**Kick-off: automated sample preparation workstation**

Trace-metal laboratories still weigh, uncap, dilute and recap digested samples by hand. They want an enclosed workstation that does this unattended. Each machine is ordered by one laboratory, which brings its own vessels and changes them later. Plan for 12 a year.

**Work.** One load is 16 centrifuge tubes of 50 ml (29 mm diameter, 115 mm long, cap 35 mm) and 150 vials of 2 ml. Filled vessels weigh up to 0.2 kg. Caps need 1.5 N m. Liquid transfers go up to 9 ml, with a fresh tip for every tube. Two reagents stay apart up to the dispensing point. Handling and dosing must each cover at least 1.0 m across, 0.55 m deep and 0.25 m high, and travel one metre in 2.5 s.

**Balance.** The usual analytical balance goes inside as bought: 280 mm wide, 495 mm deep, 365 mm high, 9 kg.

**Room.** At most 2.5 m wide and 1.7 m deep, under a 2.5 m ceiling, and 700 kg. Supply is single-phase 230 V, 16 A; the machine may draw 2 kW. A 150 mm extraction duct comes from above. The samples give off acid vapour, so we need 30 air changes an hour.

**People.** Staff watch the work and operate it standing. Nobody may reach moving parts; everything must stop within 0.5 s. The emergency stop sits 0.6 to 1.7 m above the floor (ISO 13850).

**Money and shop.** Works cost is to stay below EUR 80,000, with at most EUR 15,000 of tooling for the whole product. We are a small machine builder in plate, sheet and bar. We have no welder, and two fitters assemble each machine.

**Design reasoning**

**What one load asks of the machine**

Tubes, vials and parked caps need four racks, about 0.56 m of deck, and the balance takes another 280 mm. Forces are small: a full vessel weighs 2 N. The hard demands are cap torque, reach and acid air. A metre in 2.5 s means about 0.5 m/s: at 2 m/s² the move takes 1.0/0.5 + 0.5/2 = 2.25 s.

**One beam, two carriages**

A jointed arm could reach the racks, but it would have to change between gripper, capper and pipette, and its own foot would take deck space. Two arms would strain the cost aim. Two separate gantries would need four long side axes.

I choose one beam that travels front to rear and carries two carriages. The left one has a handling gripper. The right one has a capping gripper and a pipette on separate lifts. While one works, the other can already travel across. The price is that they share the beam's place from front to rear and cannot pass each other. Urethane buffers and a gap sensor stand between them.

Each carriage travels 1,145 mm, the beam 632 mm and each lift 304 mm.

**The gantry stands on the deck, not on the enclosure**

Hanging the beam from the glazed hood would save four posts, but every slammed door would shake it. So four posts, 400 mm high, stand on a 12.7 mm aluminium deck, and the hood is a separate shell lowered over them. The deck lies on a base of 60 mm slotted profile.

The posts overlap the side members by only 13.5 mm, so that their screws can be reached from below. The deck plate therefore carries most of their load in bending. How far it gives, and how much that tilts the balance on the same plate, must be worked out before release.

The beam is 190 mm high and spans 1,980 mm. Its 10 mm web alone has I = 10 × 190³/12 = 5.7 × 10⁶ mm⁴. Both carriages (about 30 kg) at mid-span would make it sag by 294 × 1980³/(48 × 69,000 × 5.7 × 10⁶) = 0.12 mm. The closed box behind it resists twist from the tools hanging in front.

**One drive, used seven times**

Belts would be fast enough across the cell, but they bring pulleys and tensioners as a second family of parts. For the cost aim I use one kind of ball-screw drive in all three directions: a 60 mm servo, a clamp coupling, a pair of 7000 bearings in a milled housing, and a floating 608 at the far end.

- **Across (two drives).** The screw is 16 mm with 1,250 mm of thread, and whirls at about 1,500 rpm. A 10 mm lead would need 3,000 rpm, so the lead is 32 mm and it turns at 940 rpm. The 1.27 N m motor gives 2π × 1.27 × 0.9/0.032 = 224 N. An emergency stop in 0.1 s takes 95 N for the 19 kg dosing carriage.
- **Front to rear (one drive at each end).** Lead 10 mm gives 718 N each. The same stop takes 400 N in all for about 80 kg.
- **Lifts (three).** Screw 12 × 5 with a 0.64 N m motor gives 724 N. The pipette with its saddle, about 4 kg, weighs 40 N. The drive is far too strong for that, but it keeps the common housing. Of the seven drives, only the lifts have holding brakes, because only they can fall.

Size 15 rails guide beam and carriages, and size 12 rails guide the lifts. The coupling is rated 5 N m; the larger motors peak at 3.8 N m.

**Taking a cap off, putting a dose in**

A clamp on the deck holds the tube while the capper's wrist turns the cap. Both are bought electric grippers with rubber-lined jaws, 100 N a jaw. The wrist gives 2 N m. The tube is the weaker grip: 2 × 100 N × 14.5 mm needs a friction coefficient of 0.52 to hold 1.5 N m.

The pipette's piston has a 14.6 mm bore and a 60 mm stroke, so it draws 10.0 ml. A rack holds 20 fresh tips, and a fork at its front strips the used one into a bin. Each reagent has its own bottle, syringe pump and tube up to a valve at the probe. They share only the probe's bore, about 0.2 ml.

**Racks that the laboratory can change**

Five racks lift off dowel pins on one raised table. A third pin in each bay lets in only the right kind of rack, and one way round. A new vessel that fits the grippers then needs a new rack, but no change to the table.

The tube rack holds 18 and the two vial racks 96 each. The balance is bought and stands on two locating pins. With its lift up, an empty gripper clears the balance's shield by 8 mm, which sets the beam's height.

**Acid air, mains and reaching hands**

A fan on the roof draws 150 m³/h into the duct. The hood measures 2.2 × 1.3 × 1.25 m, or 3.6 m³, so that is 42 changes an hour. Profiles and plates are anodised, screws are stainless and the steel sheets are powder-coated, except for the zinc-plated plate that carries the electrics. Electrics sit in the right half of the base behind a partition, liquids in the left. Cables enter the electrics through sealed plugs with raised collars.

Five hood doors have coded guard locks. A safety relay first calls a braked stop. At 0.3 s it cuts the drives' torque, and only then do the doors unlock. Screen, buttons and a keyboard shelf are built into the right front door. The shelf limits that door to about 150 degrees.

**Twelve a year without a welder**

A welded steel frame would need a jig, a welder and machining afterwards. Slotted profile is sawn, drilled and tapped, and M8 screws in the bar ends slide into the neighbour's slots. Most panels lie in gaskets in the same slots.

Simple flat plates are laser-cut, so their holes cost almost nothing. Blocks with bearing seats or dowels are milled from few sides. Covers are laser-cut and some are bent; clinch nuts serve where sheet is too thin to tap. Moulds make no sense at this number. The tooling money goes into dies for three extruded sections: beam, side module and lift. That is 72 lengths a year whose walls would otherwise be milled from solid.

**Cables, assembly and service**

One energy chain takes 13 cables and two reagent tubes to the beam, and two more lie in a trough along its top and lead to the carriages. The tools' cables hang in loops with slack for the lift. A small board on each carriage saves separate leads for gripper, sensors and valve.

The fitters build base and electrics first, then deck and posts, stations, side modules, beam and carriages. The hood goes over all, then the doors, and last the screwed rear service panel. The deck plate alone weighs 98 kg, so two fitters need a hoist for it and for the hood. Each drive is assembled on the bench. A separate lid gives access to each coupling, and the 16 mm screws' nuts are greased through the module floor.

**Check against the brief**

- Size: met. 2,216 mm wide over the isolator handle, 1,469 mm deep over shelf and rear hinges, 2,219 mm high over the fan.
- Mass: estimated at 520 kg; a sum piece by piece comes nearer 590 kg. To be weighed. Four levelled castors carry 590/4 = 148 kg each. If one loses contact, two diagonal ones can carry 295 kg each, so they must be levelled under load. That is too much for the lower 250 kg type, and the mass is only estimated. So the castors are rated 500 kg, which raises the deck by 27 mm.
- Load: met, with 18 tubes, 192 vials and 20 tips. The cap tray has 15 pockets, so caps must go back on during the run.
- Vessel of 0.2 kg: met. The balance takes 220 g, so the cup that holds a tube upright must weigh less than 220 − 200 = 20 g. A square one milled from aluminium would weigh 75 g. This one is turned from acetal with a 1.5 mm wall and weighs 16 g, which leaves 204 g. Its foot is 44 mm wide; whether it stands firmly, and whether charge on the plastic disturbs the reading, is to be tested.
- 9 ml transfer: met. Separate reagents: missed. They stay apart up to the valve, but share the probe's 0.2 ml. Each needs its own shut-off valve and probe before release; how both fit on the slide has to be worked out. The model still has the shared probe.
- Coverage: met, 1,145 × 632 × 304 mm for each carriage while the other is parked. The handler reaches the last column of tubes with 3 mm to spare; the right vial rack and the cap tray are left to the dosing carriage.
- A metre in 2.5 s: 2.25 s by calculation; to be tested.
- Cap torque: to be tested with wet rubber.
- Balance: its 280 × 495 × 365 mm fit, with 8 mm under the raised gripper. The model also gives it two pin sockets and a peg on the pan. Its maker must be asked whether it has them; if not, it needs stops round its feet and another way to centre the cup.
- Extraction: the fan fits the 150 mm duct. 42 air changes at its rating; to be tested on the duct.
- Supply: the mains parts are rated 230 V, 16 A. Motor ratings add up to 2.2 kW, and the 24 V supply can add 720 W. They should not work at full load together; the 2 kW and the 16 A are to be tested, and the controller must hold moves back if either is exceeded. Speeding up everything at once takes little: 80 kg × 2 m/s² × 0.5 m/s = 80 W for the beam, some 30 W for the carriages and 10 W for each lift, before friction and losses.
- Stop within 0.5 s: 0.1 s to brake, torque off at 0.3 s; to be tested.
- No reach to moving parts: the hood is closed all round, and its doors stay locked until the torque is off; the lock circuit is to be tested. In a power cut the magnetic locks alone would let go at once, while the axes are still braking. So a capacitor buffer holds the safety relay and the locks for 2 s more, and the machine starts only when it is charged. After that the doors open without a key. That the axes stand still by then is to be tested.
- Watching and operating while standing: met, with glazed doors and a shelf 1.12 m high. The control door leaves only a window 137 mm high.
- Emergency stop height: met, 1.51 m. The screen's centre, at 1.78 m, is high for short operators. It must come lower, with the buttons beside it; the model doesn't show that yet.
- Acid vapour: to be tested. Rails and ball screws are plain steel, protected only by covers, wipers and extraction. They will rust where vapour gets past these, so corrosion-resistant ones have to be chosen.
- Works cost and tooling: not costed. Quotes must still show whether they stay within EUR 80,000 and EUR 15,000. Slotted profile, the common drive and laser-cut plate serve them.

A trade-off and a failed check remain. Side drives and lifts run at their motors' rated 3,000 rpm, with no speed in reserve. The side drives' peak force of 2,150 N would overload the M6 screws under the beam's uprights, so the controller limits them to rated torque, 718 N each. A lowered gripper that strikes a clamp pulls on these screws with a lever of about 400 mm. With the beam moving rearward, that can reach 2 × 718 × 400/(4 × 10) = 14 kN a screw, but a stainless M6 (A2-70) yields at about 9 kN. The uprights need a deeper foot with two rows of screws, which isn't drawn yet.

design.py (build123d, millimetres) builds the pieces and their assembly, and ends with product, the parts list, where each made piece names the folder of its shop programs. Its other words: bodies: what moves as one, the first standing still; joins: how the copies of a body hold; joints: a tree, each at 0 in the pose drawn; stops: copies that meet at the end of a range; couples: gears, screws, belts and cables; cables: drawn only; order: each copy with the way it comes from, and how far; show: about six seconds of the product at work; yearly: how many are made in a year; spec: the ratings, loads, sizes and flows of such a product; drives: what moves each axis; tools: tool points with their payload. Part 1 of 6:

FILE: design.py
"""Automated sample preparation workstation: a gantry with three lifts over a deck, in a glazed cell of slotted profile."""

import math
from collections import defaultdict
from contextlib import contextmanager

from build123d import *


# ---------------------------------------------------------------- sizes

UP, DOWN, LEFT, RIGHT, FRONT, BACK = (0, 0, 1), (0, 0, -1), (-1, 0, 0), (1, 0, 0), (0, -1, 0), (0, 1, 0)
SIDES = (-1, 1)

# Metric screws: pitch, tap drill, clearance hole, counterbore, head of ISO 4762, of ISO 7380, of ISO 10642, and keys
PITCH = {3: 0.5, 4: 0.7, 5: 0.8, 6: 1, 8: 1.25, 12: 1.75}
TAP_DRILL = {3: 2.5, 4: 3.3, 5: 4.2, 6: 5, 8: 6.8, 12: 10.2}
CLEAR = {3: 3.4, 4: 4.5, 5: 5.5, 6: 6.6, 8: 9, 12: 13}
COUNTERBORE = {3: 6.2, 4: 7.5, 5: 9.5, 6: 11}
CAP_HEAD = {3: 5.5, 4: 7, 5: 8.5, 6: 10, 8: 13}
BUTTON_HEAD = {3: 5.7, 4: 7.6, 5: 9.5, 6: 10.5, 8: 14}
FLAT_HEAD = 2.24  # times the thread
CAP_KEY, LOW_KEY = {3: 2.5, 4: 3, 5: 4, 6: 5, 8: 6}, {3: 2, 4: 2.5, 5: 3, 6: 4, 8: 5}
DOWEL_D, DOWEL_L, DOWEL_TIGHT, DOWEL_SLIP = 6, 16, 5.97, 6.03  # ISO 2338, and its reamed holes
SMALL_DOWEL_D, SMALL_DOWEL_L, SMALL_TIGHT, SMALL_SLIP, STOP_PIN_L = 4, 12, 3.97, 4.03, 30
DIAMOND_H, DIAMOND_SHANK, DIAMOND_LAND, DIAMOND_FLANK, DIAMOND_NOSE = 7, 6, 1, 35, (4, 15)  # DIN 6321 C 6 x 7, on a shank of 4; its nose: length and angle
HEX_NUTS = {3: (5.5, 2.4), 4: (7, 3.2)}  # ISO 4032: across flats, height
CLINCH_HOLE, CLINCH_BODY, STUD = {3: 4.2, 4: 5.4}, {3: (6.3, 1.5), 4: (7.9, 2)}, (4, 10)  # self-clinching nuts and studs: sheet is too thin to tap
LEAD_IN = 0.5

# Stock
THIN, SHEET, STIFF, STRIP, BRACKET_T, PLATE, DECK_T, PANE = 1.21, 1.52, 1.9, 3.04, 4.76, 9.53, 12.7, 5

# Cell
WIDTH, DEPTH = 2200, 1300
FEET, BASE_H, HOOD_H = 115, 750, 1250
BASE, HOOD, DOOR = 60, 40, 30  # profile sizes
BASE_TOP = FEET + BASE_H
DECK_Z = BASE_TOP + DECK_T
TOP = DECK_Z + HOOD_H
BASE_SPAN, BASE_REACH, BASE_OPENING = WIDTH - 2 * BASE, DEPTH - 2 * BASE, BASE_H - 2 * BASE
HOOD_SPAN, HOOD_REACH, HOOD_OPENING = WIDTH - 2 * HOOD, DEPTH - 2 * HOOD, HOOD_H - 2 * HOOD
BASE_BAY, ROOF_BAY = (BASE_SPAN - BASE) / 2, HOOD_SPAN / 2 - HOOD
CROSS_X = (0, -540, 540)  # cross members under deck and floor
FLOOR_Z = FEET + BASE + SHEET
FLOOR_W, FLOOR_L, FLOOR_SCREWS = 1036, 1176, (-555, 555)
SERVICE_LAP, SERVICE_SCREWS = 25, (-450, -150, 150, 450)  # the sheet behind the electrics is screwed onto the rails
EXHAUST, EXHAUST_FLANGE, EXHAUST_SCREW, EXHAUST_GLAND, EXHAUST_AT = (150, 110), (190, 4), 80, (85, 10), (210, 350)  # for a duct of 150; its place from the right roof sheet's middle
DECK_SCREWS = [(x + 15, y) for x in CROSS_X for y in (130, DEPTH - 200)]
DECK_CORNERS = [(s * (WIDTH / 2 - 45), y) for s in SIDES for y in (45, DEPTH - 45)]
ANGLE_X, ANGLE_L, ANGLE_W, ANGLE_T, ANGLE_HOLE = (-760, 760), 38, 28, 5, HOOD / 2  # corner brackets on the deck and atop the mullions
FOOT_PLATE, CASTOR_AT, CASTOR_PAD_X, CASTOR_STEM, FOOT_SCREWS = (180, 120), (100, 80), 20, 26, [(15, 15), (15, 45), (110, 15), (160, 15)]

# Slotted profile, slot 8
SLOT, LIP, WEB, CORE_BORE, PROFILE_R, LANE = 8.2, 2.2, 1.6, 6.8, 2, 15
CAVITY = {DOOR: (8.2, 9), HOOD: (10, 13.5), BASE: (8.2, 9)}  # half width and depth
JOINT_SCREW, JOINT_TAP, KEY_HOLE = 20, 22, 6.6  # an M8 button screw in the core, its head in the other profile's slot
DIAGONAL = [(-LANE, -LANE), (LANE, LANE)]
NUT_W, NUT_T, NUT_RIB, TWIN_PITCH = 15, 4.5, 1.5, 34
PANEL_GRIP, GASKET_GRIP = 6, 7.5  # how far a panel enters the slot, and its gasket at the corners

# Doors
GAP, SWING = 3, 180
DOOR_W, DOOR_H = 687, HOOD_OPENING - 2 * GAP
CABINET_W, CABINET_H = 500, BASE_OPENING - 2 * GAP
REAR_W = 1055
DIVIDER_X = -HOOD_SPAN / 2 + DOOR_W + 2 * GAP + HOOD / 2
HINGE_W, HINGE_H, HINGE_T, KNUCKLE, HINGE_PIN = 62, 60, 6, 11.4, 5
HINGE_INSET = 88  # from a door's top and bottom
PULL_W, PULL_H, PULL_T, PULL_WINDOW, PULL_SCREWS, PULL_INSET, PULL_Z = 52, 110, 6, (36, 82), 97, 80, -5
PULL_MOUTH = (-16, 7)  # the bezel's lip overhangs the cup on the side of the door's free edge
CATCH_INSET, STRIKE_T = 90, 3
ACTUATOR, GUARD_LOCK, BAY_LOCK, BAY_LOCK_SCREW = (80, 24, 8), (90, 35, 28), (60, 28, 32), 38
SHELF_RAIL, MID_RAIL = 182, 379  # above the control door's lower edge
DOOR_OPENING = DOOR_W - 2 * DOOR
PANEL_H, WINDOW_H = DOOR_H - MID_RAIL - 1.5 * DOOR, SHELF_RAIL - 1.5 * DOOR
PANEL_Z = MID_RAIL + DOOR / 2 + PANEL_H / 2
MONITOR, MONITOR_AT, SCREEN, VESA = (376, 316, 48), (-3, 89), (338, 270), 100  # places from the panel's middle
MONITOR_PROUD = 14
MONITOR_SCREWS_X, MONITOR_SCREWS_Y = (158, 172), (202, 130)
BUTTON_PLATE, BUTTON_Y, STOP_X, BUTTON_X, STOP_HOLE, BUTTON_HOLE = (316, 84), -176, -108, (2, 58, 114), 22.3, 19.2
SHELF_T, SHELF_OUT, SHELF_LIP, SHELF_HALF, SHELF_SCREW_X = 2.66, 157, 16, DOOR_OPENING / 2 - 1, 296
SHELF_Z = SHELF_RAIL + DOOR / 2 + SHELF_T
NICHE_DEPTH, NICHE_H, NICHE_BLOCK = 62, MID_RAIL - DOOR / 2 - SHELF_Z - 0.5, (10, 22, 36)
NICHE_SCREWS = (24, NICHE_H - 36)  # the lower ones
KEYBOARD, KEYBOARD_AT, PAD, PAD_AT, MOUSE_AT = (298, 125, 16), (-128, -58), (232, 140, 3), (172, -76), (198, -80)
LAMP_Y, LAMP_L = 515, 650

# Screw drive, the same on all six main axes; x runs from the housing's face to the far end, z = 0 is the module's floor
AXIS_H, HOUSING, HOUSING_L = 30, 60, 74
HOUSING_SCREWS, HOUSING_SEAT = [(u, s * 24) for u in (-22, -54) for s in SIDES], 33
HOUSING_DOWELS = [(-38, s * 24) for s in SIDES]
COVER_SCREW_U, LID_SCREW_U, COVER_SCREW_V = -9, -66, 8
COVER_START = 2 * COVER_SCREW_U  # from here back, a lid of its own opens the coupling
MOTOR_PILOT, MOTOR_PCD, MOTOR_SHAFT, MOTOR_SHAFT_L, FLANGE_T, ENCODER_L = 50, 70, 14, 30, 7, 14  # 60 mm servo flange
MOTOR_L = {"Y": 90, "X": 90, "Lift": 137}
FIXED_BEARING, FLOATING_BEARING = (10, 26, 16), (8, 22, 7)  # a pair of 7000, and a 608
BEARING_FIT = 0.006  # k5
JOURNAL_L, DRIVE_END, DRIVE_END_L, CHAMBER = 26, 8, 14, 36
COUPLING_D, COUPLING_L, COUPLING_U, COUPLING_WINDOW = 30, 32, -28, 34
RETAINER, RETAINER_SCREW, RETAINER_GAP, SHAFT_HOLE = 42, 15, 0.2, 18  # the gap lets the retainer clamp the outer rings
BUMPER = (17, 24, 8)
END_T, END_WALL, END_W, END_FOOT = 16, 4, 34, (14, 10)
END_SCREWS, LIFT_END_SCREWS, LIFT_END_SEAT = [(END_T + END_FOOT[0] / 2, s * 10) for s in SIDES], [(END_T / 2, s * 16.5) for s in SIDES], 28
END_DOWELS = [(END_T / 2, s * 8) for s in SIDES]
# At full speed the long X screws turn at 940 rpm; they would whirl at 1500.
SCREWS = {"Y": (16, 10, 725), "X": (16, 32, 1250), "Lift": (12, 5, 448.5)}  # diameter, lead, thread length
NUTS = {16: (28, 57, 48, 40, 38, 5), 12: (24, 40, 40, 30, 32, 4)}  # body, length, flange, flats, bolt circle, screws
NUT_FLANGE = 10
GREASE_AT, GREASE_PORT, GREASE_HOLE = (305, -8), (6, 3), 10  # where a nut is parked to be greased through its module's floor
NUT_BLOCK, NUT_BLOCK_SCREWS = (46, 36, 40), [(u, s * 12) for u in (22, 38) for s in SIDES]
STROKES = {"Y": (18, 650), "X": (18, 1163), "Lift": (16, 320)}  # the nut's flange from the housing, nearest and farthest
SENSOR, SENSOR_EYE, OVERRUN, HOME_SENSOR = (24, 9, 7), 8, 2, 50  # a limit trips 2 beyond the stroke, before the nut meets its buffer
# Profile rails: width, height, pitch, screw, head seat; block height, gap, width, length, hole pitches, thread depth
RAILS = {15: (15, 15, 60, 4, 9.7), 12: (12, 8, 25, 3, 3.5)}
BLOCKS = {15: (28, 4.3, 34, 61.4, (26, 26), 5), 12: (13, 3, 27, 34.7, (15, 20), 3.5)}
SADDLE_L, SADDLE_BLOCKS, SADDLE_TOP, WING_TOP, SADDLE_SEAT, WING_SCREW = 140, (-38, 38), 58, 70, 53.5, 38
MODULE_FLOOR, MODULE_WALL = 10, 5
SHOULDERS = {15: (4, 3), 12: (3, 2)}  # one rail of a module lies against it, and the saddle sets the other

# Y axis
POST, POST_X, POST_Y = (127, 50.8, 400), 990, (288, 1120)
POST_SCREW, POST_DOWEL, POST_TOP_SCREWS, POST_SIDE_Z = 36, 14, [(s * 12, 12) for s in SIDES], 330
Y_FLOOR = DECK_Z + POST[2] + MODULE_FLOOR
Y_FACE, Y_FRONT, Y_REAR = 1090, 280, 1170  # the housing's face, and the ends of the base
Y_W, Y_WALL_H, Y_RAIL_V, Y_RAIL_L, Y_COVER, Y_CAP_T, Y_CAP_SCREW = 120, 40, 36, 780, 84, 18, 47
Y_RAIL_U = Y_FACE - Y_FRONT - 4 - Y_RAIL_L / 2
BEAM_Y = 980
FOOT_T, UPRIGHT, UPRIGHT_SCREW, UPRIGHT_DOWEL = 12, (100, 20, 170), (30, 60), 42

# X axes
X_L, X_W, X_WALL_H, X_BOX, X_RAIL_V, X_RAIL_L, X_COVER, X_LANE, X_FACE = 2080, 190, 52, 30, 70, 1730, 144, 25, 870
FOOT_Z = Y_FLOOR + WING_TOP
BEAM_Z = FOOT_Z + FOOT_T + X_W / 2
BEAM_BACK = BEAM_Y + 50
X_FLOOR = BEAM_BACK - X_BOX - MODULE_FLOOR
X_CABLE_HOLE = (905, 42.5, 16)
X_COVER_FLANGE, X_GROOVE = 24, (11, 35)  # the cover's folded edges, and the width and floor of their grooves in the saddles
BUFFER, BUFFER_AT, BUFFER_STUD = (18, 30), (57, 43), (5, 8)  # two pairs meet between the saddles, 20 before any metal
GAP_SENSOR, GAP_SENSOR_SCREW = (15, 32), 12
BEAM_EARTH, HEAD_EARTH = (800, -UPRIGHT_SCREW[1]), {"handler": (-15, 150), "doser": (10, 150)}  # on their backs
X_END_SCREWS = [(s * 80, -5) for s in SIDES] + [(s * UPRIGHT_SCREW[1], -34) for s in SIDES]
HANDLER_X, DOSER_X = -757, -120
HEAD_T, HEAD_LOW = 12, -93

# Energy chains
CHAIN_W, CHAIN_H, CHAIN_WALL, CHAIN_PITCH, CHAIN_END, CHAIN_STRAND = 58, 28, 4, 30, 30, 7
TROUGH_X, TROUGH_Y, TROUGH_H, TROUGH_WALL_END, TROUGH_SCREWS = (-900, 560), (BEAM_Y + 2, BEAM_Y + 148), 100, 260, (-850, -400, 50, 500)
TROUGH_RIM, TROUGH_GAP = 24, (135, 180)
CHAIN_SCREWS = [(x, 15) for x in (7, 23)]  # from a chain's end
TROUGH_Z = BEAM_Z + X_W / 2
# place across, bend radius, fixed end, moving end, middle of the bend
HANDLER_CHAIN = (BEAM_Y + 50, 75, -240, HANDLER_X + 70, -60)
DOSER_CHAIN = (BEAM_Y + 112, 100, 230, DOSER_X - 95, -410)
Y_CHAIN = (888, 75, 766, BEAM_Y + 100, 1150)
Y_TROUGH_W, Y_TROUGH_Z = 74, FOOT_Z - CHAIN_H - 2 * Y_CHAIN[1] - STIFF
X_WAY_AT, Y_WAY_AT = (HANDLER_CHAIN[2] - 55, BEAM_BACK + 17), (Y_CHAIN[0], Y_CHAIN[2] - 43)
# Places in the Y chain: across, layer and diameter; the two reagent tubes have the outer lane to themselves
LANES = {"handler X": (-20, -5, 7), "doser X": (-20, 5, 7), "handler Z": (-12, -5, 7), "capper Z": (-12, 5, 7), "pipette Z": (-4, -5, 7), "plunger": (-4, 5, 6), "handler trunk": (4, -5, 7), "doser trunk": (4, 5, 7),
         "handler sensors": (12, -5, 4), "doser sensors": (12, 5, 4), "beam earth": (17, -6, 4), "handler earth": (17, 0, 4), "doser earth": (17, 6, 4)}
TUBE_LANES, TUBE_OD = [(22, -5), (22, 5)], 3.2
# Windows in sheet that cables pass, each lined with edging: width, height, corner radius, sheet
CABLE_WAYS = {"X trough": (70, 26, 8, STIFF), "Y trough": (56, 56, 5, STIFF), "Niche": (34, 22, 4, THIN), "Back plate": (110, 50, 15, STIFF)}

# Lifts
LIFT_W, LIFT_FLOOR, LIFT_WALL, LIFT_WALL_H, LIFT_L, LIFT_COVER = 68.4, 8, 3, 54, 460, 40
LIFT_FACE = 252  # the housing's face above the beam's middle
LIFT_SCREWS = [(u, s * 19) for u in (60, 290) for s in SIDES]
LIFT_RAIL_U, LIFT_RAIL_L, LIFT_SENSOR_V = 245, 390, 21
LIFT_OUTLET = (6, 8)  # height and hole of the sensors' cable
LIFT_SADDLE, LIFT_SADDLE_TOP, LIFT_WING_TOP, LIFT_BLOCKS = (102, 59), 56, 66, (46, 81)
LIFT_WING_SCREWS = [(u, s * 25.3) for u in (16, 86) for s in SIDES]
LIFT_WING_DOWELS = [(30, LIFT_WING_SCREWS[1][1]), (72, LIFT_WING_SCREWS[0][1])]
LIFTS = {"handler": (-30, 30), "capper": (-40, 132), "pipette": (40, STROKES["Lift"][0])}  # place on the carriage, and the nut below the housing
TOOL_T, TOOL_L, TOOL_W = 10, 380, 45  # fully down, the fingers reach 20 below the top of a vial in its rack
BOARD_PLUGS = {"trunk": (0, 62), "tool": (0, 44), "slide": (0, 28), "lift 1": (0, 8), "lift 2": (0, -28), "valve": (0, -66)}
BOARD, BOARD_SCREWS, BOARD_X, STANDOFF = (60, 160, 1.6), (25, 75), {"handler": -102, "doser": 130}, 10
CABLE_POST_H, CABLE_POST_AT, REAR_POST_AT = 44, (-22, 87), (-60, 150)  # they take the pull of the tools' loops off the plugs

# Tools
GRIPPER, GRIPPER_H, GRIPPER_CAP_H, GRIPPER_SCREWS = 45, 97, 38, [(s * 12, h) for s in SIDES for h in (20, 75)]
JAW_Z, JAW_TAB, JAW_SCREWS, JAW_RANGE = -22, (13, 17), (-5, -13), (-12, 4)  # the fingers close from 42.6 to 10.6: on caps, open tubes, cups and vials
FINGER_W, FINGER_L, FINGER_X, FINGER_SEAT = 10, 38, (19.4, 26), 3.2  # narrow enough to go between the caps or vials in a rack, across its rows
JUNCTION_BOX, JUNCTION_Y, JUNCTION_SCREWS = (76, 110, 50), -178, (-35, 35)
CAP_D, CAP_H, TUBE_D, TUBE_L, TUBE_CONE = 35, 18, 29, 115, (6, 15)  # 50 ml centrifuge tube
LINING_T, FINGER_LINING, JAW_LINING = 3, (CAP_D / 2 - 0.2, 27, 20), (TUBE_D / 2, 120, 30)  # rubber: inside radius, angle and height
PIPETTE_Y, PIPETTE_AXIS, PIPETTE_STROKE = (-140, 205), 30, 60
MOUNT_T, MOUNT_D, STEPPER, STEPPER_L, STEPPER_HOLES, STEPPER_PILOT = 15, 60, 57, 115, 47.14, 38.1  # NEMA 23
SLIDER, SLIDER_Y, PIPETTE_RAIL = (54, 40, 43), 28, (62, 125)
LEAD_NUT = (10.2, 22, 3.5, 16)  # body, flange, its thickness, bolt circle
PLUNGER_AT, VALVE_AT, HOLDER, HOLDER_Y = (-17, 44), (46, 30), (23, 62), -112
PLUNGER_SENSOR_X, STOP_PIN_X, STOP_PIN_GAPS = 21, -21, (0.5, 3)  # the pins stop the slider before the piston meets the barrel's floor or leaves the barrel
SLIDE, SLIDE_Z, SLIDE_FLANGE, SLIDE_SCREWS, SLIDE_ROD, PROBE_STROKE = (22, 30), (-125, 175), (-120, -30), (-45, -105), 12, 160  # the probe's own slide
VALVE, VALVE_Z, VALVE_SCREWS, VALVE_INLETS, VALVE_COIL = (24, 26, 46), -135, [(s * 7.5, -5) for s in SIDES], (-19, -35), (24, 34, -32)
BARREL_D, BARREL_BORE, BARREL_L = 19, 14.6, 78  # 10 ml in 60 mm
ADAPTER_D, ADAPTER_HEAD, ADAPTER_L, NOSE_D, AIR_BORE = 18, 41, 61, 13.8, 4.2  # fully down, the tip is 0.5 above the floor of the vial racks
CORD, FACE_SEAL, FACE_SEAT = 1.5, 6, (9.6, 1.2)  # O-ring against the barrel: cord, bore, and its seat
NOSE_SEAL, NOSE_GROOVE, NOSE_SEALS = 11, (11.6, 2.15), (-46, -54)  # O-rings that hold and seal the tip
TIP_BORE, TIP_L, TIP_COLLAR, PROBE_L = 13.96, 220, (3.5, 24), 144
PIPETTE_COVER, PIPETTE_COVER_SCREWS = (52, 188), (70, 170)

# Deck stations
LEG_H = 45
BAY, BAYS, TABLE_X, TABLE_Y, TABLE_D = 141, 5, 302, 320, 290
RACK, RACK_T, TUBE_RACK_T, RACK_PIN = (126, 250), 12, 40, 118
RACKS, RACK_KEYS = ("Cup rack", "Vial rack", "Tube rack", "Vial rack", "Cap tray"), {"Cup rack": 15, "Vial rack": 27, "Tube rack": 39, "Cap tray": 51}  # a third pin lets each seat one way, in its own bay
TABLE_LEGS = [((k - BAYS / 2) * BAY, s * (TABLE_D - DOOR) / 2) for k in range(BAYS + 1) for s in SIDES]
TUBE_PITCH, TUBE_FLOOR, TUBE_SEAT, TUBES = 38, 12, 12.5, [(0, 57), (38, 57), (0, 95), (-38, 57)]
TUBE_Z = LEG_H + PLATE + TUBE_FLOOR - TUBE_CONE[1] * (TUBE_SEAT - TUBE_CONE[0]) / (TUBE_D - TUBE_CONE[0])  # a tube's cone centres itself in its seat
PIN_TABLE, PIN_TABLE_AT, PIN_ROWS, PIN_PITCH, PIN_COUNT = (460, 260), (272, 725), (-25, 70), 64, 6
PIN_LEGS = [(a * (PIN_TABLE[0] - DOOR) / 2, b * (PIN_TABLE[1] - DOOR) / 2) for a in SIDES for b in SIDES]
PIN_BAR, PIN_BAR_SCREW, PIN_D, PIN_L, PIN_FOOT = (440, 30, 15), 205, 9.525, 72, (7.01, 12, 6.98)  # a peg's foot: diameter, length, and its reamed hole
CLAMP_Y = (500, 790)
CLAMP_X, PEDESTAL, CLAMP_SCREWS = DOSER_X + LIFTS["capper"][0], (108, 124, 50), [(a * 18, b * 55) for a in SIDES for b in SIDES]
CLAMP_DOWELS, PEDESTAL_DOWELS = [(0, s * 54) for s in SIDES], [(s * 48, 0) for s in SIDES]
CLAMP_T, CLAMP_TOP, CLAMP_SLIDE_Y, CLAMP_RAIL, CLAMP_JAW, CLAMP_OPEN, CLAMP_RANGE = 20, 48, 34, 36, (112, 46, 30), 5, (-6, 4)
DISC_PLATE, DISC_PLATE_AT, DISC_PITCH, DISCS = (470, 150), (-450, 335), 119, 4
DISC_PLATE_SCREWS = [(a * 170, b * 65) for a in SIDES for b in SIDES]
DISC_D, DISC_T, DISC_HUB, DISC_PEG = 92, 8, (34, 18), (13, 58)
BALANCE, BALANCE_AT, SHIELD = (280, 420, 85), (-495, 700), (260, 320, 280)
PAN_Y, PAN_H, SHUTTER, WEIGHING_CUP = -40, 19, (44, 120), (33, 45, 30, 5)  # shutter: width, depth; cup: outside, height, bore, floor
CUP_FOOT, CUP_RIM = (44, 2), (36, 3)  # diameter and height
BALANCE_DOWELS, PAN_PEG, CUP_MOUTH = [(0, s * 180) for s in SIDES], (10, 2.5), 33.5
READER, READER_AT, READER_SCREW = (46, 40, 66), (-322, 545), 28
WASH, WASH_AT, WASH_SCREWS, WASH_WELLS = (54, 54, 58), (-26, 497), [(-18, 18), (18, 18)], [(x, -10) for x in (-17, 0, 17)]
WASH_STAND_H, WASH_SEAT, DRAIN_PASS, NIPPLE = 50, 40, 16, (16, 24, 5)  # the nipple: thread length, length outside, bore
MANIFOLD, MANIFOLD_AT, MANIFOLD_SCREWS, MANIFOLD_LINES = (36, 56, 20), (-880, 830), [(-12, 0), (12, 0)], (-16, 16)
FITTING = (9, 10)  # flangeless, 1/4-28
BIN, BIN_AT = (150, 200, 200), (780, 240)
# Fresh tips hang in a plate whose front end is a fork over the bin
TIP_RACK_AT, TIP_RACK_W, TIP_RACK_Y, TIP_POST_H, TIP_POSTS = (750, 565), 64, (-335, 185), 305, [(0, s * 165) for s in SIDES]
TIP_HOLE, TIP_PITCH, TIP_COUNT, FORK_SLOT, FORK_DEPTH = 19.6, 28, 10, 19, 30
PLINTH, PLINTH_AT, PLINTH_SCREWS = (120, 170, 90), (-990, 720), [(a * 40, b * 100) for a in SIDES for b in SIDES]
PUMP_HOOD_Z, PUMP_HOOD_SCREWS = (66, 330), [(x, 75) for x in (-40, 40)]
PUMP, PUMP_Y, PUMP_STROKE, PUMP_SCREWS = (100, 60, 235), (-38, 38), 60, (-30, 30)
DECK_PASSES = {"gantry": (Y_CHAIN[0], 715, 70), "left": (-880, 1200, 40), "pumps": (-885, 720, 40), "middle": (-160, 650, 30), "door": (1000, 130, 40), "drain": (WASH_AT[0] + WASH_WELLS[0][0], WASH_AT[1] + WASH_WELLS[0][1], DRAIN_PASS)}
# Sealed entries into the electrics' bay: each cable has a hole of its own, given by place and diameter
ENTRY_COLLAR, ENTRY_SQUEEZE = 12, 0.4  # the rubber is so much larger than its hole
ENTRIES = {"gantry": {name: (-across, -layer, d) for name, (across, layer, d) in LANES.items()}
           | {name: (x, 17, d) for name, x, d in (("right Y", 16, 7), ("right sensors", 7, 4), ("rear door 1", 0, 4), ("rear door 2", -6, 4), ("lamp", -12, 4), ("exhaust", -18, 4))},
           "door": {"monitor": (0, 0, 7), "stop": (0, 11, 5), "button 1": (8, 8, 3), "button 2": (12, 2, 3), "button 3": (11, -4, 3), "keyboard": (-8, 8, 3), "mouse": (-12, 2, 3),
                    "left door": (-9, -8, 4), "middle door": (-2, -11, 4), "control door": (5, -10, 4)},
           "partition": {"Y": (-15, 0, 7), "left sensors": (-5, 0, 4)} | {f"station {k}": (5 + 10 * (k % 2), 10 * (k // 2 - 1), 4) for k in range(6)}}

# Electrics and bottles in the base
BACK_PLATE, BACK_PLATE_AT, BACK_FLANGE, BACK_T = (900, BASE_TOP - BASE - FLOOR_Z), (CROSS_X[2], 600), 36, CABLE_WAYS["Back plate"][3]
PLATE_WAYS = [(-300, BACK_PLATE[1] - 60), (100, BACK_PLATE[1] - 60), (BACK_PLATE[0] / 2 - 70, 60)]
SERVO_DRIVE, DRIVE_X, DRIVE_Y = (40, 150, 130), [-390 + 58 * k for k in range(7)], 440
COMPUTER, COMPUTER_AT = (220, 150, 70), (260, 440)
DIN_RAIL, DIN_Y, DIN_SCREWS = (840, 35, 7.5), 190, (-400, 0, 400)  # EN 60715, 35 x 7.5
DIN_UNITS = {"Lock buffer": (389, 50, 125, 120), "Breaker": (340, 36, 85, 70), "Mains filter": (290, 45, 95, 75), "Contactor": (230, 45, 80, 85), "Power supply": (101, 110, 125, 125), "Safety relay": (30, 22.5, 100, 115),
             "Motion controller": (-55, 110, 100, 75), "IO module": (-155, 70, 100, 70), "Stepper driver": (-220, 35, 110, 80), "Terminal row": (-320, 124, 56, 45)}  # place, width, height, depth
TERMINAL = (9, 5, 4)  # pitch, mouth and depth
FAN, FAN_T, FAN_HOLES = 120, 25, 105
FAN_AT, ISOLATOR_AT, ISOLATOR_SCREW, INLET_AT, INLET_SCREW = (-330, -170), (-330, 180), 24, (330, -220), 21
PARTITION_HOLE = (80, 255, 70)
PLATE_EARTH, DECK_EARTH, SIDE_EARTH, REAR_EARTH, DOOR_EARTH = (-330, 70), (300, 100), (-330, 60), (330, -150), (-190, 200)
LUG_T, LUG_L, WASHER_T = 0.8, 18, 0.5
WIRING, DUCT_Z = 175, FEET + BASE_H / 2 + PARTITION_HOLE[1]  # wires run this far before the plate, and at this height under the deck
TRAY, TRAY_AT = (700, 420, 90), (-540, 330)
BOTTLE, BOTTLE_X, FILTER, CAN, CAN_X, CAN_VENT = (115, 235), (-200, -40), (12, 20), (190, 230, 300), 210, 18

# ---------------------------------------------------------------- features that many pieces share

LOW, HIGH = (Align.CENTER, Align.CENTER, Align.MIN), (Align.CENTER, Align.CENTER, Align.MAX)
CUT = Mode.SUBTRACT


def span(size, middle=0):
    return middle - size / 2, middle + size / 2


def corners(a, b):
    return [(p * a, q * b) for p in SIDES for q in SIDES]


def level(points, z):
    return [(x, y, z) for x, y in points]


def block(xs, ys, zs, mode=Mode.ADD):
    with Locations((sum(xs) / 2, sum(ys) / 2, sum(zs) / 2)):
        Box(abs(xs[1] - xs[0]), abs(ys[1] - ys[0]), abs(zs[1] - zs[0]), mode=mode)


def facing(out, points):
    return Locations(*[Plane(point, z_dir=out).location for point in points])


def boss(out, points, d, height):
    with facing(out, points):
        Cylinder(d / 2, height, align=LOW)


def drill(out, points, d, depth):
    """Holes into the face that looks toward out."""
    with facing(out, points):
        Cylinder(d / 2, depth, align=HIGH, mode=CUT)


def sink(out, points, d, rim):
    """A 90 degree cone from the rim's diameter down to the hole's."""
    with facing(out, points):
        Cone(d / 2, rim / 2, (rim - d) / 2, align=HIGH, mode=CUT)


def tap(out, points, size, depth):
    """Blind threads; the tap drill goes three pitches further."""
    drill(out, points, size, depth)
    drill(out, points, TAP_DRILL[size], depth + 3 * PITCH[size])


def counterbore(out, points, size, depth, through):
    drill(out, points, CLEAR[size], through)
    drill(out, points, COUNTERBORE[size], depth)


def countersink(out, points, size, through):
    drill(out, points, CLEAR[size], through)
    sink(out, points, CLEAR[size], FLAT_HEAD * size)


def seat(out, points, d, depth):
    """A bore that takes a bearing, pilot or pin, with its lead-in."""
    drill(out, points, d, depth)
    sink(out, points, d, d + 2 * LEAD_IN)


def round_holes(points, d):
    with Locations(*points):
        Circle(d / 2, mode=CUT)


def folded(plane, path, t):
    """The section of a sheet with square bends of inside radius t; the metal lies left of the path."""
    points = [Vector(p) for p in path]
    ways = [(b - a).normalized() for a, b in zip(points, points[1:])]
    lefts = [Vector(-way.Y, way.X) * t for way in ways]
    others = [p + shift for p, shift in zip(points, [lefts[0], *(a + b for a, b in zip(lefts, lefts[1:])), lefts[-1]])]
    with BuildSketch(plane, mode=Mode.PRIVATE) as section:
        with BuildLine():
            Polyline(*points, *others[::-1], close=True)
        make_face()
        for k, (a, b) in enumerate(zip(ways, ways[1:]), 1):
            inner, outer = (others[k], points[k]) if a.cross(b).Z > 0 else (points[k], others[k])
            fillet(section.vertices().sort_by_distance(inner)[0], t)
            fillet(section.vertices().sort_by_distance(outer)[0], 2 * t)
    return section.sketch


def turned(outline):
    """A solid about z from its half section, given as (radius, z)."""
    with BuildPart(mode=Mode.PRIVATE) as piece:
        with BuildSketch(Plane.XZ):
            with BuildLine():
                Polyline(*outline, close=True)
            make_face()
        revolve(axis=Axis.Z)
    return piece.part


def ring(bore, outside, width):
    with BuildPart() as piece:
        Cylinder(outside / 2, width, align=LOW)
        Hole(bore / 2)
    return piece.part


# ---------------------------------------------------------------- standard parts


def socket_screw(head, d, length, key, top, depth):
    tip = min(0.12 * d, 0.6)
    with BuildPart() as screw:
        add(turned([(0, -length), (d / 2 - tip, -length), (d / 2, tip - length), *head, (0, top)]))
        with BuildSketch(Plane.XY.offset(top)):
            RegularPolygon(key / 2, 6, major_radius=False)
        extrude(amount=-depth, mode=CUT)
    return screw.part


def make_cap_screw(d, length):
    r = CAP_HEAD[d] / 2
    return socket_screw([(d / 2, 0), (r, 0), (r, 0.9 * d), (0.9 * r, d)], d, length, CAP_KEY[d], d, 0.55 * d)


def make_button_screw(d, length):
    r, h = BUTTON_HEAD[d] / 2, 0.55 * d
    return socket_screw([(d / 2, 0), (r, 0), (r, 0.15 * h), (0.9 * r, 0.4 * h), (0.68 * r, 0.78 * h), (0.43 * r, h)], d, length, LOW_KEY[d], h, 0.6 * h)


def make_flat_screw(d, length):
    r = FLAT_HEAD * d / 2
    return socket_screw([(d / 2, d / 2 - r), (r, 0)], d, length, LOW_KEY[d], 0, 0.44 * d)


def make_set_screw():
    return socket_screw([(2, 0)], 4, 8, 2, 0, 2)


def make_dowel(d, length):
    r, edge = d / 2, d / 10
    return turned([(0, 0), (r - edge, 0), (r, edge), (r, length - edge), (r - edge, length), (0, length)])


def make_diamond_pin():
    """Its head stands on z = 0 and is relieved to two lands, which look along x; its shank is pressed in below."""
    r, land, (nose, taper) = DOWEL_D / 2, DIAMOND_LAND / 2, DIAMOND_NOSE
    slope = math.tan(math.radians(DIAMOND_FLANK))
    tip = math.sqrt(r**2 - land**2) + land / slope
    with BuildPart() as pin:
        add(turned([(0, 0), (r, 0), (r, DIAMOND_H - nose), (r - nose * math.tan(math.radians(taper)), DIAMOND_H), (0, DIAMOND_H)]))
        with BuildSketch():
            Polygon((tip, 0), (0, tip * slope), (-tip, 0), (0, -tip * slope), align=None)
        extrude(amount=DIAMOND_H, mode=Mode.INTERSECT)
        boss(DOWN, [(0, 0, 0)], SMALL_DOWEL_D, DIAMOND_SHANK)
        chamfer(pin.edges().group_by(Axis.Z)[0], LEAD_IN)
    return pin.part


def hex_nut(size, across, high):
    with BuildPart() as nut:
        with BuildSketch():
            RegularPolygon(across / 2, 6, major_radius=False)
            Circle(size / 2, mode=CUT)
        extrude(amount=high)
    return nut.part


def make_hex_nut(size):
    return hex_nut(size, *HEX_NUTS[size])


def make_castor_nut():
    with BuildPart() as nut:
        add(hex_nut(12, 18, 10.8))
        add(turned([(6, 10.8), (8.45, 10.8), (7.2, 14.4), (6, 14.4)]))  # nylon insert
    return nut.part


def make_clinch_nut(size):
    """Its body stands on z = 0, its shank is pressed into the sheet below."""
    r, shank, (body, high) = size / 2, CLINCH_HOLE[size] / 2, CLINCH_BODY[size]
    return turned([(r, -0.9), (shank, -0.9), (shank, 0), (body / 2, 0), (body / 2, high), (r, high)])


def make_earth_stud():
    """Its head is pressed in flush with z = 0."""
    r, length = STUD[0] / 2, STUD[1]
    return turned([(0, 0), (r, 0), (r, length - LEAD_IN), (r - LEAD_IN, length), (0, length)])


def make_o_ring(bore):
    with BuildPart() as seal:
        Torus((bore + CORD) / 2, CORD / 2)
    return seal.part


def slot_nut(length, size, holes):
    """Lies under the lips of a slot 8; z = 0 is the profile's face."""
    low = -LIP - NUT_T
    with BuildPart() as nut:
        block(span(length), span(NUT_W), (low, -LIP))
        chamfer(nut.edges().filter_by(Axis.X).group_by(Axis.Z)[0], 1.5)
        block(span(length), span(SLOT - 0.2 if size < 8 else SLOT - 0.1), (-LIP, NUT_RIB - LIP))
        drill(UP, [(x, 0, 0) for x in holes], size, -low)
    return nut.part


def make_slot_nut_m5():
    return slot_nut(16, 5, [0])


def make_slot_nut_m8():
    return slot_nut(22, 8, [0])


def make_twin_nut():
    return slot_nut(TWIN_PITCH + 14, 5, span(TWIN_PITCH))


# ---------------------------------------------------------------- frames

SECTION_PLANE = {RIGHT: Plane.YZ, BACK: Plane.ZX, UP: Plane.XY}


def cores(size):
    return corners(LANE, LANE) if size == BASE else [(0, 0)]


def joint_cores(size):
    return DIAGONAL if size == BASE else [(0, 0)]


def profile_section(size, plane):
    wide, deep = CAVITY[size]
    face, cell = size / 2, (DOOR if size == BASE else size) / 2
    half = [(SLOT / 2, face), (SLOT / 2, face - LIP), (wide, face - LIP), (wide, face - cell + wide + WEB), (cell - deep - WEB, face - deep)]
    with BuildSketch(plane, mode=Mode.PRIVATE) as section:
        RectangleRounded(size, size, PROFILE_R)
        with PolarLocations(0, 4):
            with Locations(*{(x, 0) for x, _ in cores(size)}):
                Polygon(*half[::-1], *[(-x, y) for x, y in half], align=None, mode=CUT)
        round_holes(cores(size), CORE_BORE)
        if size == HOOD:
            with Locations(*corners(15, 15)):
                Rectangle(5.6, 5.6, mode=CUT)
        if size == BASE:
            with PolarLocations(0, 2, angular_range=180):
                Rectangle(9, 55, mode=CUT)
                Rectangle(17, 40, mode=CUT)
    return section.sketch


def profile(size, along, length, tapped=(), crossings=()):
    """A length of slotted profile from the origin. tapped: the cores with M8 at both ends; crossings: (place, direction, diameter) of the holes for the members that meet it."""
    plane = SECTION_PLANE[along]
    with BuildPart() as bar:
        extrude(profile_section(size, plane), amount=length, dir=along)
        if tapped:
            drill(-Vector(along), [plane.from_local_coords((a, b, 0)) for a, b in tapped], 8, JOINT_TAP)
            drill(along, [plane.from_local_coords((a, b, length)) for a, b in tapped], 8, JOINT_TAP)
        for place, way, d in crossings:
            mouth = Vector(along) * place + Vector(way) * size / 2
            drill(way, [mouth + SECTION_PLANE[way].from_local_coords((a, b, 0)) for a, b in joint_cores(size)], d, size)
    return bar.part


def post_crossings(size, length):
    return [(place, way, KEY_HOLE) for place in (size / 2, length - size / 2) for way in (RIGHT, BACK)]


def make_base_post():
    return profile(BASE, UP, BASE_H, cores(BASE), post_crossings(BASE, BASE_H))


def make_base_rail():
    return profile(BASE, RIGHT, BASE_SPAN, DIAGONAL, [(BASE_SPAN / 2 + x, BACK, KEY_HOLE) for x in CROSS_X] + [(BASE_SPAN / 2, UP, KEY_HOLE)])


def make_base_cross_member():
    return profile(BASE, BACK, BASE_REACH, DIAGONAL)


def make_base_mullion():
    return profile(BASE, UP, BASE_OPENING, DIAGONAL)


def make_hood_post():
    return profile(HOOD, UP, HOOD_H, crossings=post_crossings(HOOD, HOOD_H))


def make_hood_rail():
    return profile(HOOD, RIGHT, HOOD_SPAN, cores(HOOD), [(HOOD_SPAN / 2 + s * HOOD / 2, BACK, KEY_HOLE) for s in SIDES] + [(HOOD_SPAN / 2 + DIVIDER_X, UP, KEY_HOLE)])


def make_hood_cross_member():
    return profile(HOOD, BACK, HOOD_REACH, cores(HOOD))


def make_hood_divider():
    return profile(HOOD, UP, HOOD_OPENING, cores(HOOD))


def stile(height, more=()):
    return profile(DOOR, UP, height, crossings=[(z, RIGHT, KEY_HOLE) for z in (DOOR / 2, *more, height - DOOR / 2)])


def make_door_stile():
    return stile(DOOR_H)


def make_control_stile():
    return stile(DOOR_H, (SHELF_RAIL, MID_RAIL))


def make_cabinet_stile():
    return stile(CABINET_H)


def make_door_rail():
    return profile(DOOR, RIGHT, DOOR_OPENING, cores(DOOR))


def make_rear_door_rail():
    return profile(DOOR, RIGHT, REAR_W - 2 * DOOR, cores(DOOR))


def make_cabinet_rail():
    return profile(DOOR, RIGHT, CABINET_W - 2 * DOOR, cores(DOOR))


def make_table_leg():
    return profile(DOOR, UP, LEG_H)


def make_tip_rack_post():
    return profile(DOOR, UP, TIP_POST_H, cores(DOOR))


def make_post_cap():
    with BuildPart() as cap:
        with BuildSketch():
            RectangleRounded(HOOD, HOOD, PROFILE_R)
        extrude(amount=3)
        boss(DOWN, [(0, 0, 0)], CORE_BORE + 0.4, 10)  # soft, ribbed peg
    return cap.part


def make_corner_bracket():
    with BuildPart() as bracket:
        with BuildSketch(Plane.YZ):
            Polygon((0, 0), (ANGLE_L, 0), (ANGLE_L, ANGLE_T), (ANGLE_T, ANGLE_L), (0, ANGLE_L), align=None)
        extrude(amount=ANGLE_W / 2, both=True)
        block(span(ANGLE_W - 6), (ANGLE_T, ANGLE_L), (ANGLE_T, ANGLE_L), CUT)
        drill(UP, [(0, ANGLE_HOLE, ANGLE_T)], CLEAR[8], ANGLE_T)
        drill(BACK, [(0, ANGLE_T, ANGLE_HOLE)], CLEAR[8], ANGLE_T)
    return bracket.part


def make_castor_plate():
    with BuildPart() as plate:
        with BuildSketch() as outline:
            Polygon((0, 0), (FOOT_PLATE[0], 0), (FOOT_PLATE[0], BASE), (FOOT_PLATE[0] - BASE, FOOT_PLATE[1]), (0, FOOT_PLATE[1]), align=None)
            fillet(outline.vertices(), 3)
            round_holes(FOOT_SCREWS, CLEAR[8])
            round_holes([CASTOR_AT], CLEAR[12])
        extrude(amount=PLATE)
    return plate.part


def make_castor_body():
    high = FEET - PLATE
    with BuildPart() as body:
        with BuildSketch(Plane.XZ):
            Polygon((-64, 44), (-10, 22), (44, 22), (44, high - 20), (34, high - 8), (-34, high - 8), align=None)
        extrude(amount=30, both=True)
        boss(UP, [(0, 0, high - 8)], 72, 8)
        boss(UP, [(0, 0, high)], 12, CASTOR_STEM)  # M12 stem
        block((-70, -2), span(27), (0, 69), CUT)
        block((0, 50), span(70), (34, 48), CUT)
        drill(UP, [(CASTOR_PAD_X, 0, 34)], 16, 12)
        boss(BACK, [(-37, -14, 35.5)], 8, 28)
    return body.part


def make_castor_wheel():
    """The wheel hangs clear while the levelling pad carries."""
    with BuildPart() as wheel:
        boss(BACK, [(-37, -12.5, 35.5)], 63, 25)
        fillet(wheel.edges().filter_by(GeomType.CIRCLE), 3)
        drill(BACK, [(-37, 12.5, 35.5)], 8, 25)
    return wheel.part


def make_castor_pad():
    return turned([(0, 0), (23, 0), (23, 12), (16, 18), (8, 18), (8, 35), (0, 35)])


def make_castor_thumbwheel():
    with BuildPart() as wheel:
        boss(UP, [(0, 0, 35)], 39, 12)
        with Locations((0, 0, 35)):
            with PolarLocations(21, 10):
                Cylinder(3.5, 12, align=LOW, mode=CUT)
    return wheel.part


def around(at, points):
    return [(at[0] + x, at[1] + y) for x, y in points]


def deck_threads():
    """Tapped holes of the deck, by size."""
    return {8: [(x, y) for x in ANGLE_X for y in (1.5 * HOOD, DEPTH - 1.5 * HOOD)],
            6: around((TABLE_X, TABLE_Y), TABLE_LEGS) + around(PIN_TABLE_AT, PIN_LEGS) + around(DISC_PLATE_AT, DISC_PLATE_SCREWS) + [p for y in CLAMP_Y for p in around((CLAMP_X, y), CLAMP_SCREWS)]
            + around(WASH_AT, WASH_SCREWS),
            5: around(PLINTH_AT, PLINTH_SCREWS),
            4: around(READER_AT, [(0, s * READER_SCREW) for s in SIDES]) + around(MANIFOLD_AT, MANIFOLD_SCREWS) + [DECK_EARTH]}


def make_deck():
    posts = [(s * POST_X, y) for s in SIDES for y in POST_Y]
    with BuildPart() as deck:
        with BuildSketch():
            with Locations((0, DEPTH / 2)):
                RectangleRounded(WIDTH, DEPTH, PROFILE_R)
            for size, points in deck_threads().items():
                round_holes(points, size)
            for x, y, d in DECK_PASSES.values():
                round_holes([(x, y)], d)
            round_holes([(x + s * POST_SCREW, y) for x, y in posts for s in SIDES] + around(TIP_RACK_AT, TIP_POSTS), CLEAR[8])
            round_holes([(x + s * POST_DOWEL, y) for x, y in posts for s in SIDES] + [p for y in CLAMP_Y for p in around((CLAMP_X, y), PEDESTAL_DOWELS)], DOWEL_SLIP)
            for place, d in zip(around(BALANCE_AT, BALANCE_DOWELS), (DOWEL_TIGHT, SMALL_TIGHT)):  # a dowel and a diamond pin
                round_holes([place], d)
        extrude(amount=DECK_T)
        countersink(UP, level(DECK_SCREWS + DECK_CORNERS, DECK_T), 8, DECK_T)
    return deck.part


def make_floor_sheet():
    with BuildPart() as floor:
        with BuildSketch():
            RectangleRounded(FLOOR_W, FLOOR_L, 3)
            round_holes([(LANE, y) for y in FLOOR_SCREWS], CLEAR[5])
            round_holes(back_plate_feet(), CLINCH_HOLE[4])
        extrude(amount=SHEET)
    return floor.part


def back_plate_feet():
    return [(x, BACK_PLATE_AT[1] - DEPTH / 2 - 22) for x in (-400, -100, 400)]


# ---------------------------------------------------------------- panels in the slots

# The clear opening that each panel fills, and its thickness
OPENINGS = {"Side": (BASE_REACH, BASE_OPENING, THIN), "Rear": (BASE_BAY, BASE_OPENING, THIN), "Hood": (HOOD_REACH, HOOD_OPENING, PANE), "Roof": (ROOF_BAY, HOOD_REACH, STIFF),
            "Door": (DOOR_OPENING, DOOR_H - 2 * DOOR, PANE), "Rear door": (REAR_W - 2 * DOOR, DOOR_H - 2 * DOOR, PANE), "Cabinet": (CABINET_W - 2 * DOOR, CABINET_H - 2 * DOOR, SHEET),
            "Control": (DOOR_OPENING, PANEL_H, SHEET), "Window": (DOOR_OPENING, WINDOW_H, PANE), "Partition": (BASE_REACH, BASE_OPENING, THIN)}
NOTCHED = ("Partition", "Roof")  # their corners clear a third profile


def pull_place(opening):
    """A door's pull, from the middle of its panel; the control door's stands level with its neighbour's."""
    across = OPENINGS[opening][0] / 2 + DOOR - PULL_INSET
    return (-across, DOOR_H / 2 - PANEL_Z + PULL_Z) if opening == "Control" else (across, PULL_Z)


def pull_cut_out(opening):
    with Locations(pull_place(opening)):
        RectangleRounded(*PULL_WINDOW, 4, mode=CUT)
        round_holes([(0, y) for y in span(PULL_SCREWS)], CLEAR[3] + 0.2)


def grille(at, radius):
    """Slots too narrow for a finger, within a circle."""
    rows = (radius - 6) // 12
    for y in range(-12 * rows, 12 * rows + 1, 12):
        with Locations((at[0], at[1] + y)):
            SlotOverall(2 * math.sqrt(radius**2 - y**2), 7, mode=CUT)


def fan_cut_out():
    grille(FAN_AT, FAN // 2 - 3)
    round_holes(around(FAN_AT, corners(FAN_HOLES / 2, FAN_HOLES / 2)), CLEAR[4])


def panel_outline(opening, grip):
    wide, high = OPENINGS[opening][0] + 2 * grip, OPENINGS[opening][1] + 2 * grip
    notch = max(grip, GASKET_GRIP) if opening in NOTCHED else grip - GASKET_GRIP
    with BuildSketch(mode=Mode.PRIVATE) as outline:
        Rectangle(wide, high)
        if notch > 0:
            with Locations(*corners(wide / 2, high / 2)):
                Rectangle(2 * notch, 2 * notch, mode=CUT)
    return outline.sketch


def panel(opening, *cut_outs):
    t = OPENINGS[opening][2]
    with BuildPart() as sheet:
        with BuildSketch(Plane.XY.offset(-t / 2)):
            add(panel_outline(opening, PANEL_GRIP))
            for cut_out in cut_outs:
                cut_out()
        extrude(amount=t, dir=UP)
    return sheet.part


def make_gasket(opening):
    """U-section glazing strip, laid round a panel's edge; it fills the slot's mouth and reaches its floor."""
    deep = CAVITY[HOOD if opening in ("Hood", "Roof") else DOOR][1]
    with BuildPart() as gasket:
        for grip, t, mode in ((deep, SLOT, Mode.ADD), (PANEL_GRIP, OPENINGS[opening][2], CUT), (0, SLOT, CUT)):
            extrude(Pos(Z=-t / 2) * panel_outline(opening, grip), amount=t, dir=UP, mode=mode)
    return gasket.part


def make_left_side_sheet():
    return panel("Side")


def isolator_cut_out():
    with Locations(ISOLATOR_AT):
        Circle(5.5, mode=CUT)
        round_holes([(0, s * ISOLATOR_SCREW) for s in SIDES], CLEAR[4])


def make_right_side_sheet():
    return panel("Side", fan_cut_out, isolator_cut_out, lambda: round_holes([SIDE_EARTH], STUD[0]))


def make_partition():
    return panel("Partition", lambda: round_holes([PARTITION_HOLE[:2]], PARTITION_HOLE[2]))


def make_left_rear_sheet():
    return panel("Rear")


def inlet_cut_out():
    with Locations(INLET_AT):
        RectangleRounded(33, 25, 2, mode=CUT)  # IEC 60320 C20
        round_holes([(s * INLET_SCREW, 0) for s in SIDES], CLEAR[3])


def service_screws():
    return [(x, s * ((BASE_OPENING + BASE) / 2 - LANE)) for x in SERVICE_SCREWS for s in SIDES]


def make_right_rear_sheet():
    """Comes off with a key, and opens the room behind the back plate."""
    with BuildPart() as sheet:
        with BuildSketch(Plane.XY.offset(-THIN / 2)):
            RectangleRounded(BASE_BAY + 2 * SERVICE_LAP, BASE_OPENING + 2 * SERVICE_LAP, 3)
            fan_cut_out()
            inlet_cut_out()
            round_holes([REAR_EARTH], STUD[0])
            round_holes(service_screws(), CLEAR[5])
        extrude(amount=THIN, dir=UP)
    return sheet.part


def make_side_pane():
    return panel("Hood")


def make_roof_sheet():
    return panel("Roof")


def exhaust_cut_out():
    grille(EXHAUST_AT, EXHAUST[0] // 2 - 3)
    round_holes(around(EXHAUST_AT, corners(EXHAUST_SCREW, EXHAUST_SCREW)), CLINCH_HOLE[4])
    round_holes(around(EXHAUST_AT, [(EXHAUST_GLAND[0], 0)]), EXHAUST_GLAND[1] + 1)


def make_exhaust_roof_sheet():
    return panel("Roof", exhaust_cut_out)


def make_exhaust_fan():
    """Its barrel takes the laboratory's duct. It keeps the hood below the room's pressure: air comes in at the doors' gaps, and from the bottles' bay."""
    (d, high), (side, t) = EXHAUST, EXHAUST_FLANGE
    with BuildPart() as fan:
        with BuildSketch():
            RectangleRounded(side, side, 8)
            round_holes(corners(EXHAUST_SCREW, EXHAUST_SCREW), CLEAR[4])
        extrude(amount=t)
        Cylinder(d / 2, high, align=LOW)
        Hole(d / 2 - 3)
        boss(UP, [(0, 0, 10)], 60, 60)  # the motor, on its struts, and the blades
        with Locations((0, 0, 14)):
            with PolarLocations(0, 2, angular_range=180):
                Box(d - 4, 5, 8)
        with Locations((0, 0, 50)):
            with PolarLocations(48, 7):
                Box(40, 30, 2, rotation=(35, 0, 0))
        boss(DOWN, [(EXHAUST_GLAND[0], 0, 0)], EXHAUST_GLAND[1], 12)  # its lead's gland
    return fan.part


def make_door_pane():
    return panel("Door", lambda: pull_cut_out("Door"))


def make_rear_door_pane():
    return panel("Rear door", lambda: pull_cut_out("Rear door"))

def make_cabinet_sheet():
    return panel("Cabinet", lambda: pull_cut_out("Cabinet"), lambda: round_holes([DOOR_EARTH], STUD[0]))


def make_window_pane():
    return panel("Window")


def button_plate_screws():
    return corners(BUTTON_PLATE[0] / 2 - 7, BUTTON_PLATE[1] / 2 - 7)


def control_cut_outs():
    pull_cut_out("Control")
    with Locations(MONITOR_AT):
        RectangleRounded(MONITOR[0] + 1, MONITOR[1] + 1, 4, mode=CUT)
        round_holes(corners(*MONITOR_SCREWS_X) + corners(*MONITOR_SCREWS_Y), CLEAR[4])
    with Locations((0, BUTTON_Y)):
        RectangleRounded(BUTTON_PLATE[0] - 36, BUTTON_PLATE[1] - 20, 4, mode=CUT)
        round_holes(button_plate_screws(), CLINCH_HOLE[3])


def make_control_panel():
    return panel("Control", control_cut_outs)


# ---------------------------------------------------------------- door fittings


def hinge_leaf(side):
    """The pin runs along z, in front of the gap; side -1 is the frame's leaf, which has the pin."""
    step = HINGE_H / 5
    with BuildPart() as leaf:
        block((side * HINGE_T, side * HINGE_W / 2), (-HINGE_T, 0), span(HINGE_H))
        fillet(leaf.edges().filter_by(Axis.Y).group_by(Axis.X)[-(side > 0)], 4)
        for k in (-2, 0, 2) if side < 0 else (-1, 1):
            block((0, side * HINGE_T), (-HINGE_T, -0.4), span(step - 0.1, k * step))
            boss(UP, [(0, -HINGE_T, (k - 0.5) * step + 0.05)], KNUCKLE, step - 0.1)
        if side < 0:
            boss(UP, [(0, -HINGE_T, 1 - HINGE_H / 2)], HINGE_PIN, HINGE_H - 2)
        else:
            drill(UP, [(0, -HINGE_T, HINGE_H / 2)], HINGE_PIN + 0.1, HINGE_H)
        for d, depth in ((BUTTON_HEAD[5] + 0.7, HINGE_T / 2), (CLEAR[5], HINGE_T)):
            with BuildSketch(Plane.XZ.offset(HINGE_T)):
                with Locations(*[(side * 19, z) for z in span(TWIN_PITCH)]):
                    SlotCenterToCenter(5, d)
            extrude(amount=-depth, mode=CUT)
    return leaf.part


def make_hinge_frame_leaf():
    return hinge_leaf(-1)


def make_hinge_door_leaf():
    return hinge_leaf(1)


def make_pull_bezel():
    with BuildPart() as bezel:
        with BuildSketch():
            RectangleRounded(PULL_W, PULL_H, 6)
            with Locations((sum(PULL_MOUTH) / 2, 0)):
                RectangleRounded(PULL_MOUTH[1] - PULL_MOUTH[0], PULL_WINDOW[1], 4, mode=CUT)
        extrude(amount=PULL_T)
        chamfer(bezel.faces().sort_by(Axis.Z)[-1].outer_wire().edges(), 2)
        drill(DOWN, [(0, y, 0) for y in span(PULL_SCREWS)], 3, PULL_T - 0.8)
    return bezel.part


def make_pull_cup():
    with BuildPart() as cup:
        with BuildSketch():
            RectangleRounded(PULL_W - 6, PULL_H - 4, 5)
            round_holes([(0, y) for y in span(PULL_SCREWS)], CLEAR[3])
        extrude(amount=-2.5)
        with BuildSketch():
            RectangleRounded(PULL_WINDOW[0] + 4, PULL_WINDOW[1] + 4, 6)
        extrude(amount=-20)
        with BuildSketch():
            RectangleRounded(*PULL_WINDOW, 4)
        extrude(amount=-18, mode=CUT)
    return cup.part


def make_door_switch():
    """Hangs from the rail's inner face; it reads the code of the door's actuator, and holds it fast while anything moves. z = 0 is the rail's slot."""
    long, deep, high = GUARD_LOCK
    face, middle = DOOR + ACTUATOR[2] - HOOD, -(HOOD + DOOR) / 2 - GAP
    with BuildPart() as switch:
        block(span(52), (0, 5), (middle, 10))
        block(span(long), (face, face + deep), span(high, middle))
        drill(BACK, [(x, 5, 0) for x in span(TWIN_PITCH)], CLEAR[5], 5)
    return switch.part


def make_door_actuator():
    """The armature of a lock, with its coded transponder."""
    long, wide, t = ACTUATOR
    with BuildPart() as actuator:
        with BuildSketch():
            RectangleRounded(long, wide, 3)
        extrude(amount=t)
        countersink(UP, [(x, 0, t) for x in span(TWIN_PITCH)], 5, t)
    return actuator.part


def make_bay_lock():
    """Holds a door of the electrics' bay shut for as long as the isolator is on. It hangs under the rail; y = 0 is the slot."""
    long, deep, high = BAY_LOCK
    face = DOOR + ACTUATOR[2] - BASE / 2 - LANE
    with BuildPart() as lock:
        block(span(2 * BAY_LOCK_SCREW + 14), (face, 12), (-5, 0))
        block(span(long), (face, face + deep), (-high, 0))
        drill(DOWN, [(s * BAY_LOCK_SCREW, 0, -5) for s in SIDES], CLEAR[5], 5)
    return lock.part


def make_door_catch():
    with BuildPart() as catch:
        block(span(52), span(24), (-5, 0))
        block(span(22), span(24), (-26, 0))
        drill(DOWN, [(x, 0, -5) for x in span(TWIN_PITCH)], CLEAR[5], 5)
    return catch.part


def make_strike():
    with BuildPart() as strike:
        with BuildSketch():
            RectangleRounded(40, 20, 3)
        extrude(amount=STRIKE_T)
        countersink(UP, [(0, 0, STRIKE_T)], 5, STRIKE_T)
    return strike.part


# ---------------------------------------------------------------- control door; z = 0 is the panel's back for brackets, its front for fittings

MONITOR_BACK = MONITOR[2] - MONITOR_PROUD - SHEET


def make_monitor():
    with BuildPart() as monitor:
        with BuildSketch(Plane.XY.offset(MONITOR_PROUD)):
            RectangleRounded(*MONITOR[:2], 4)
        extrude(amount=-MONITOR[2])
        fillet(monitor.faces().sort_by(Axis.Z)[-1].edges(), 2)
        block(span(SCREEN[0] + 3), span(SCREEN[1] + 3, 4), (MONITOR_PROUD - 5, MONITOR_PROUD), CUT)
        drill(DOWN, level(corners(VESA / 2, VESA / 2), MONITOR_PROUD - MONITOR[2]), 4, 10)  # VESA 100
    return monitor.part


def make_monitor_screen():
    with BuildPart() as screen:
        block(span(SCREEN[0]), span(SCREEN[1], 4), (MONITOR_PROUD - 5, MONITOR_PROUD - 3))
    return screen.part
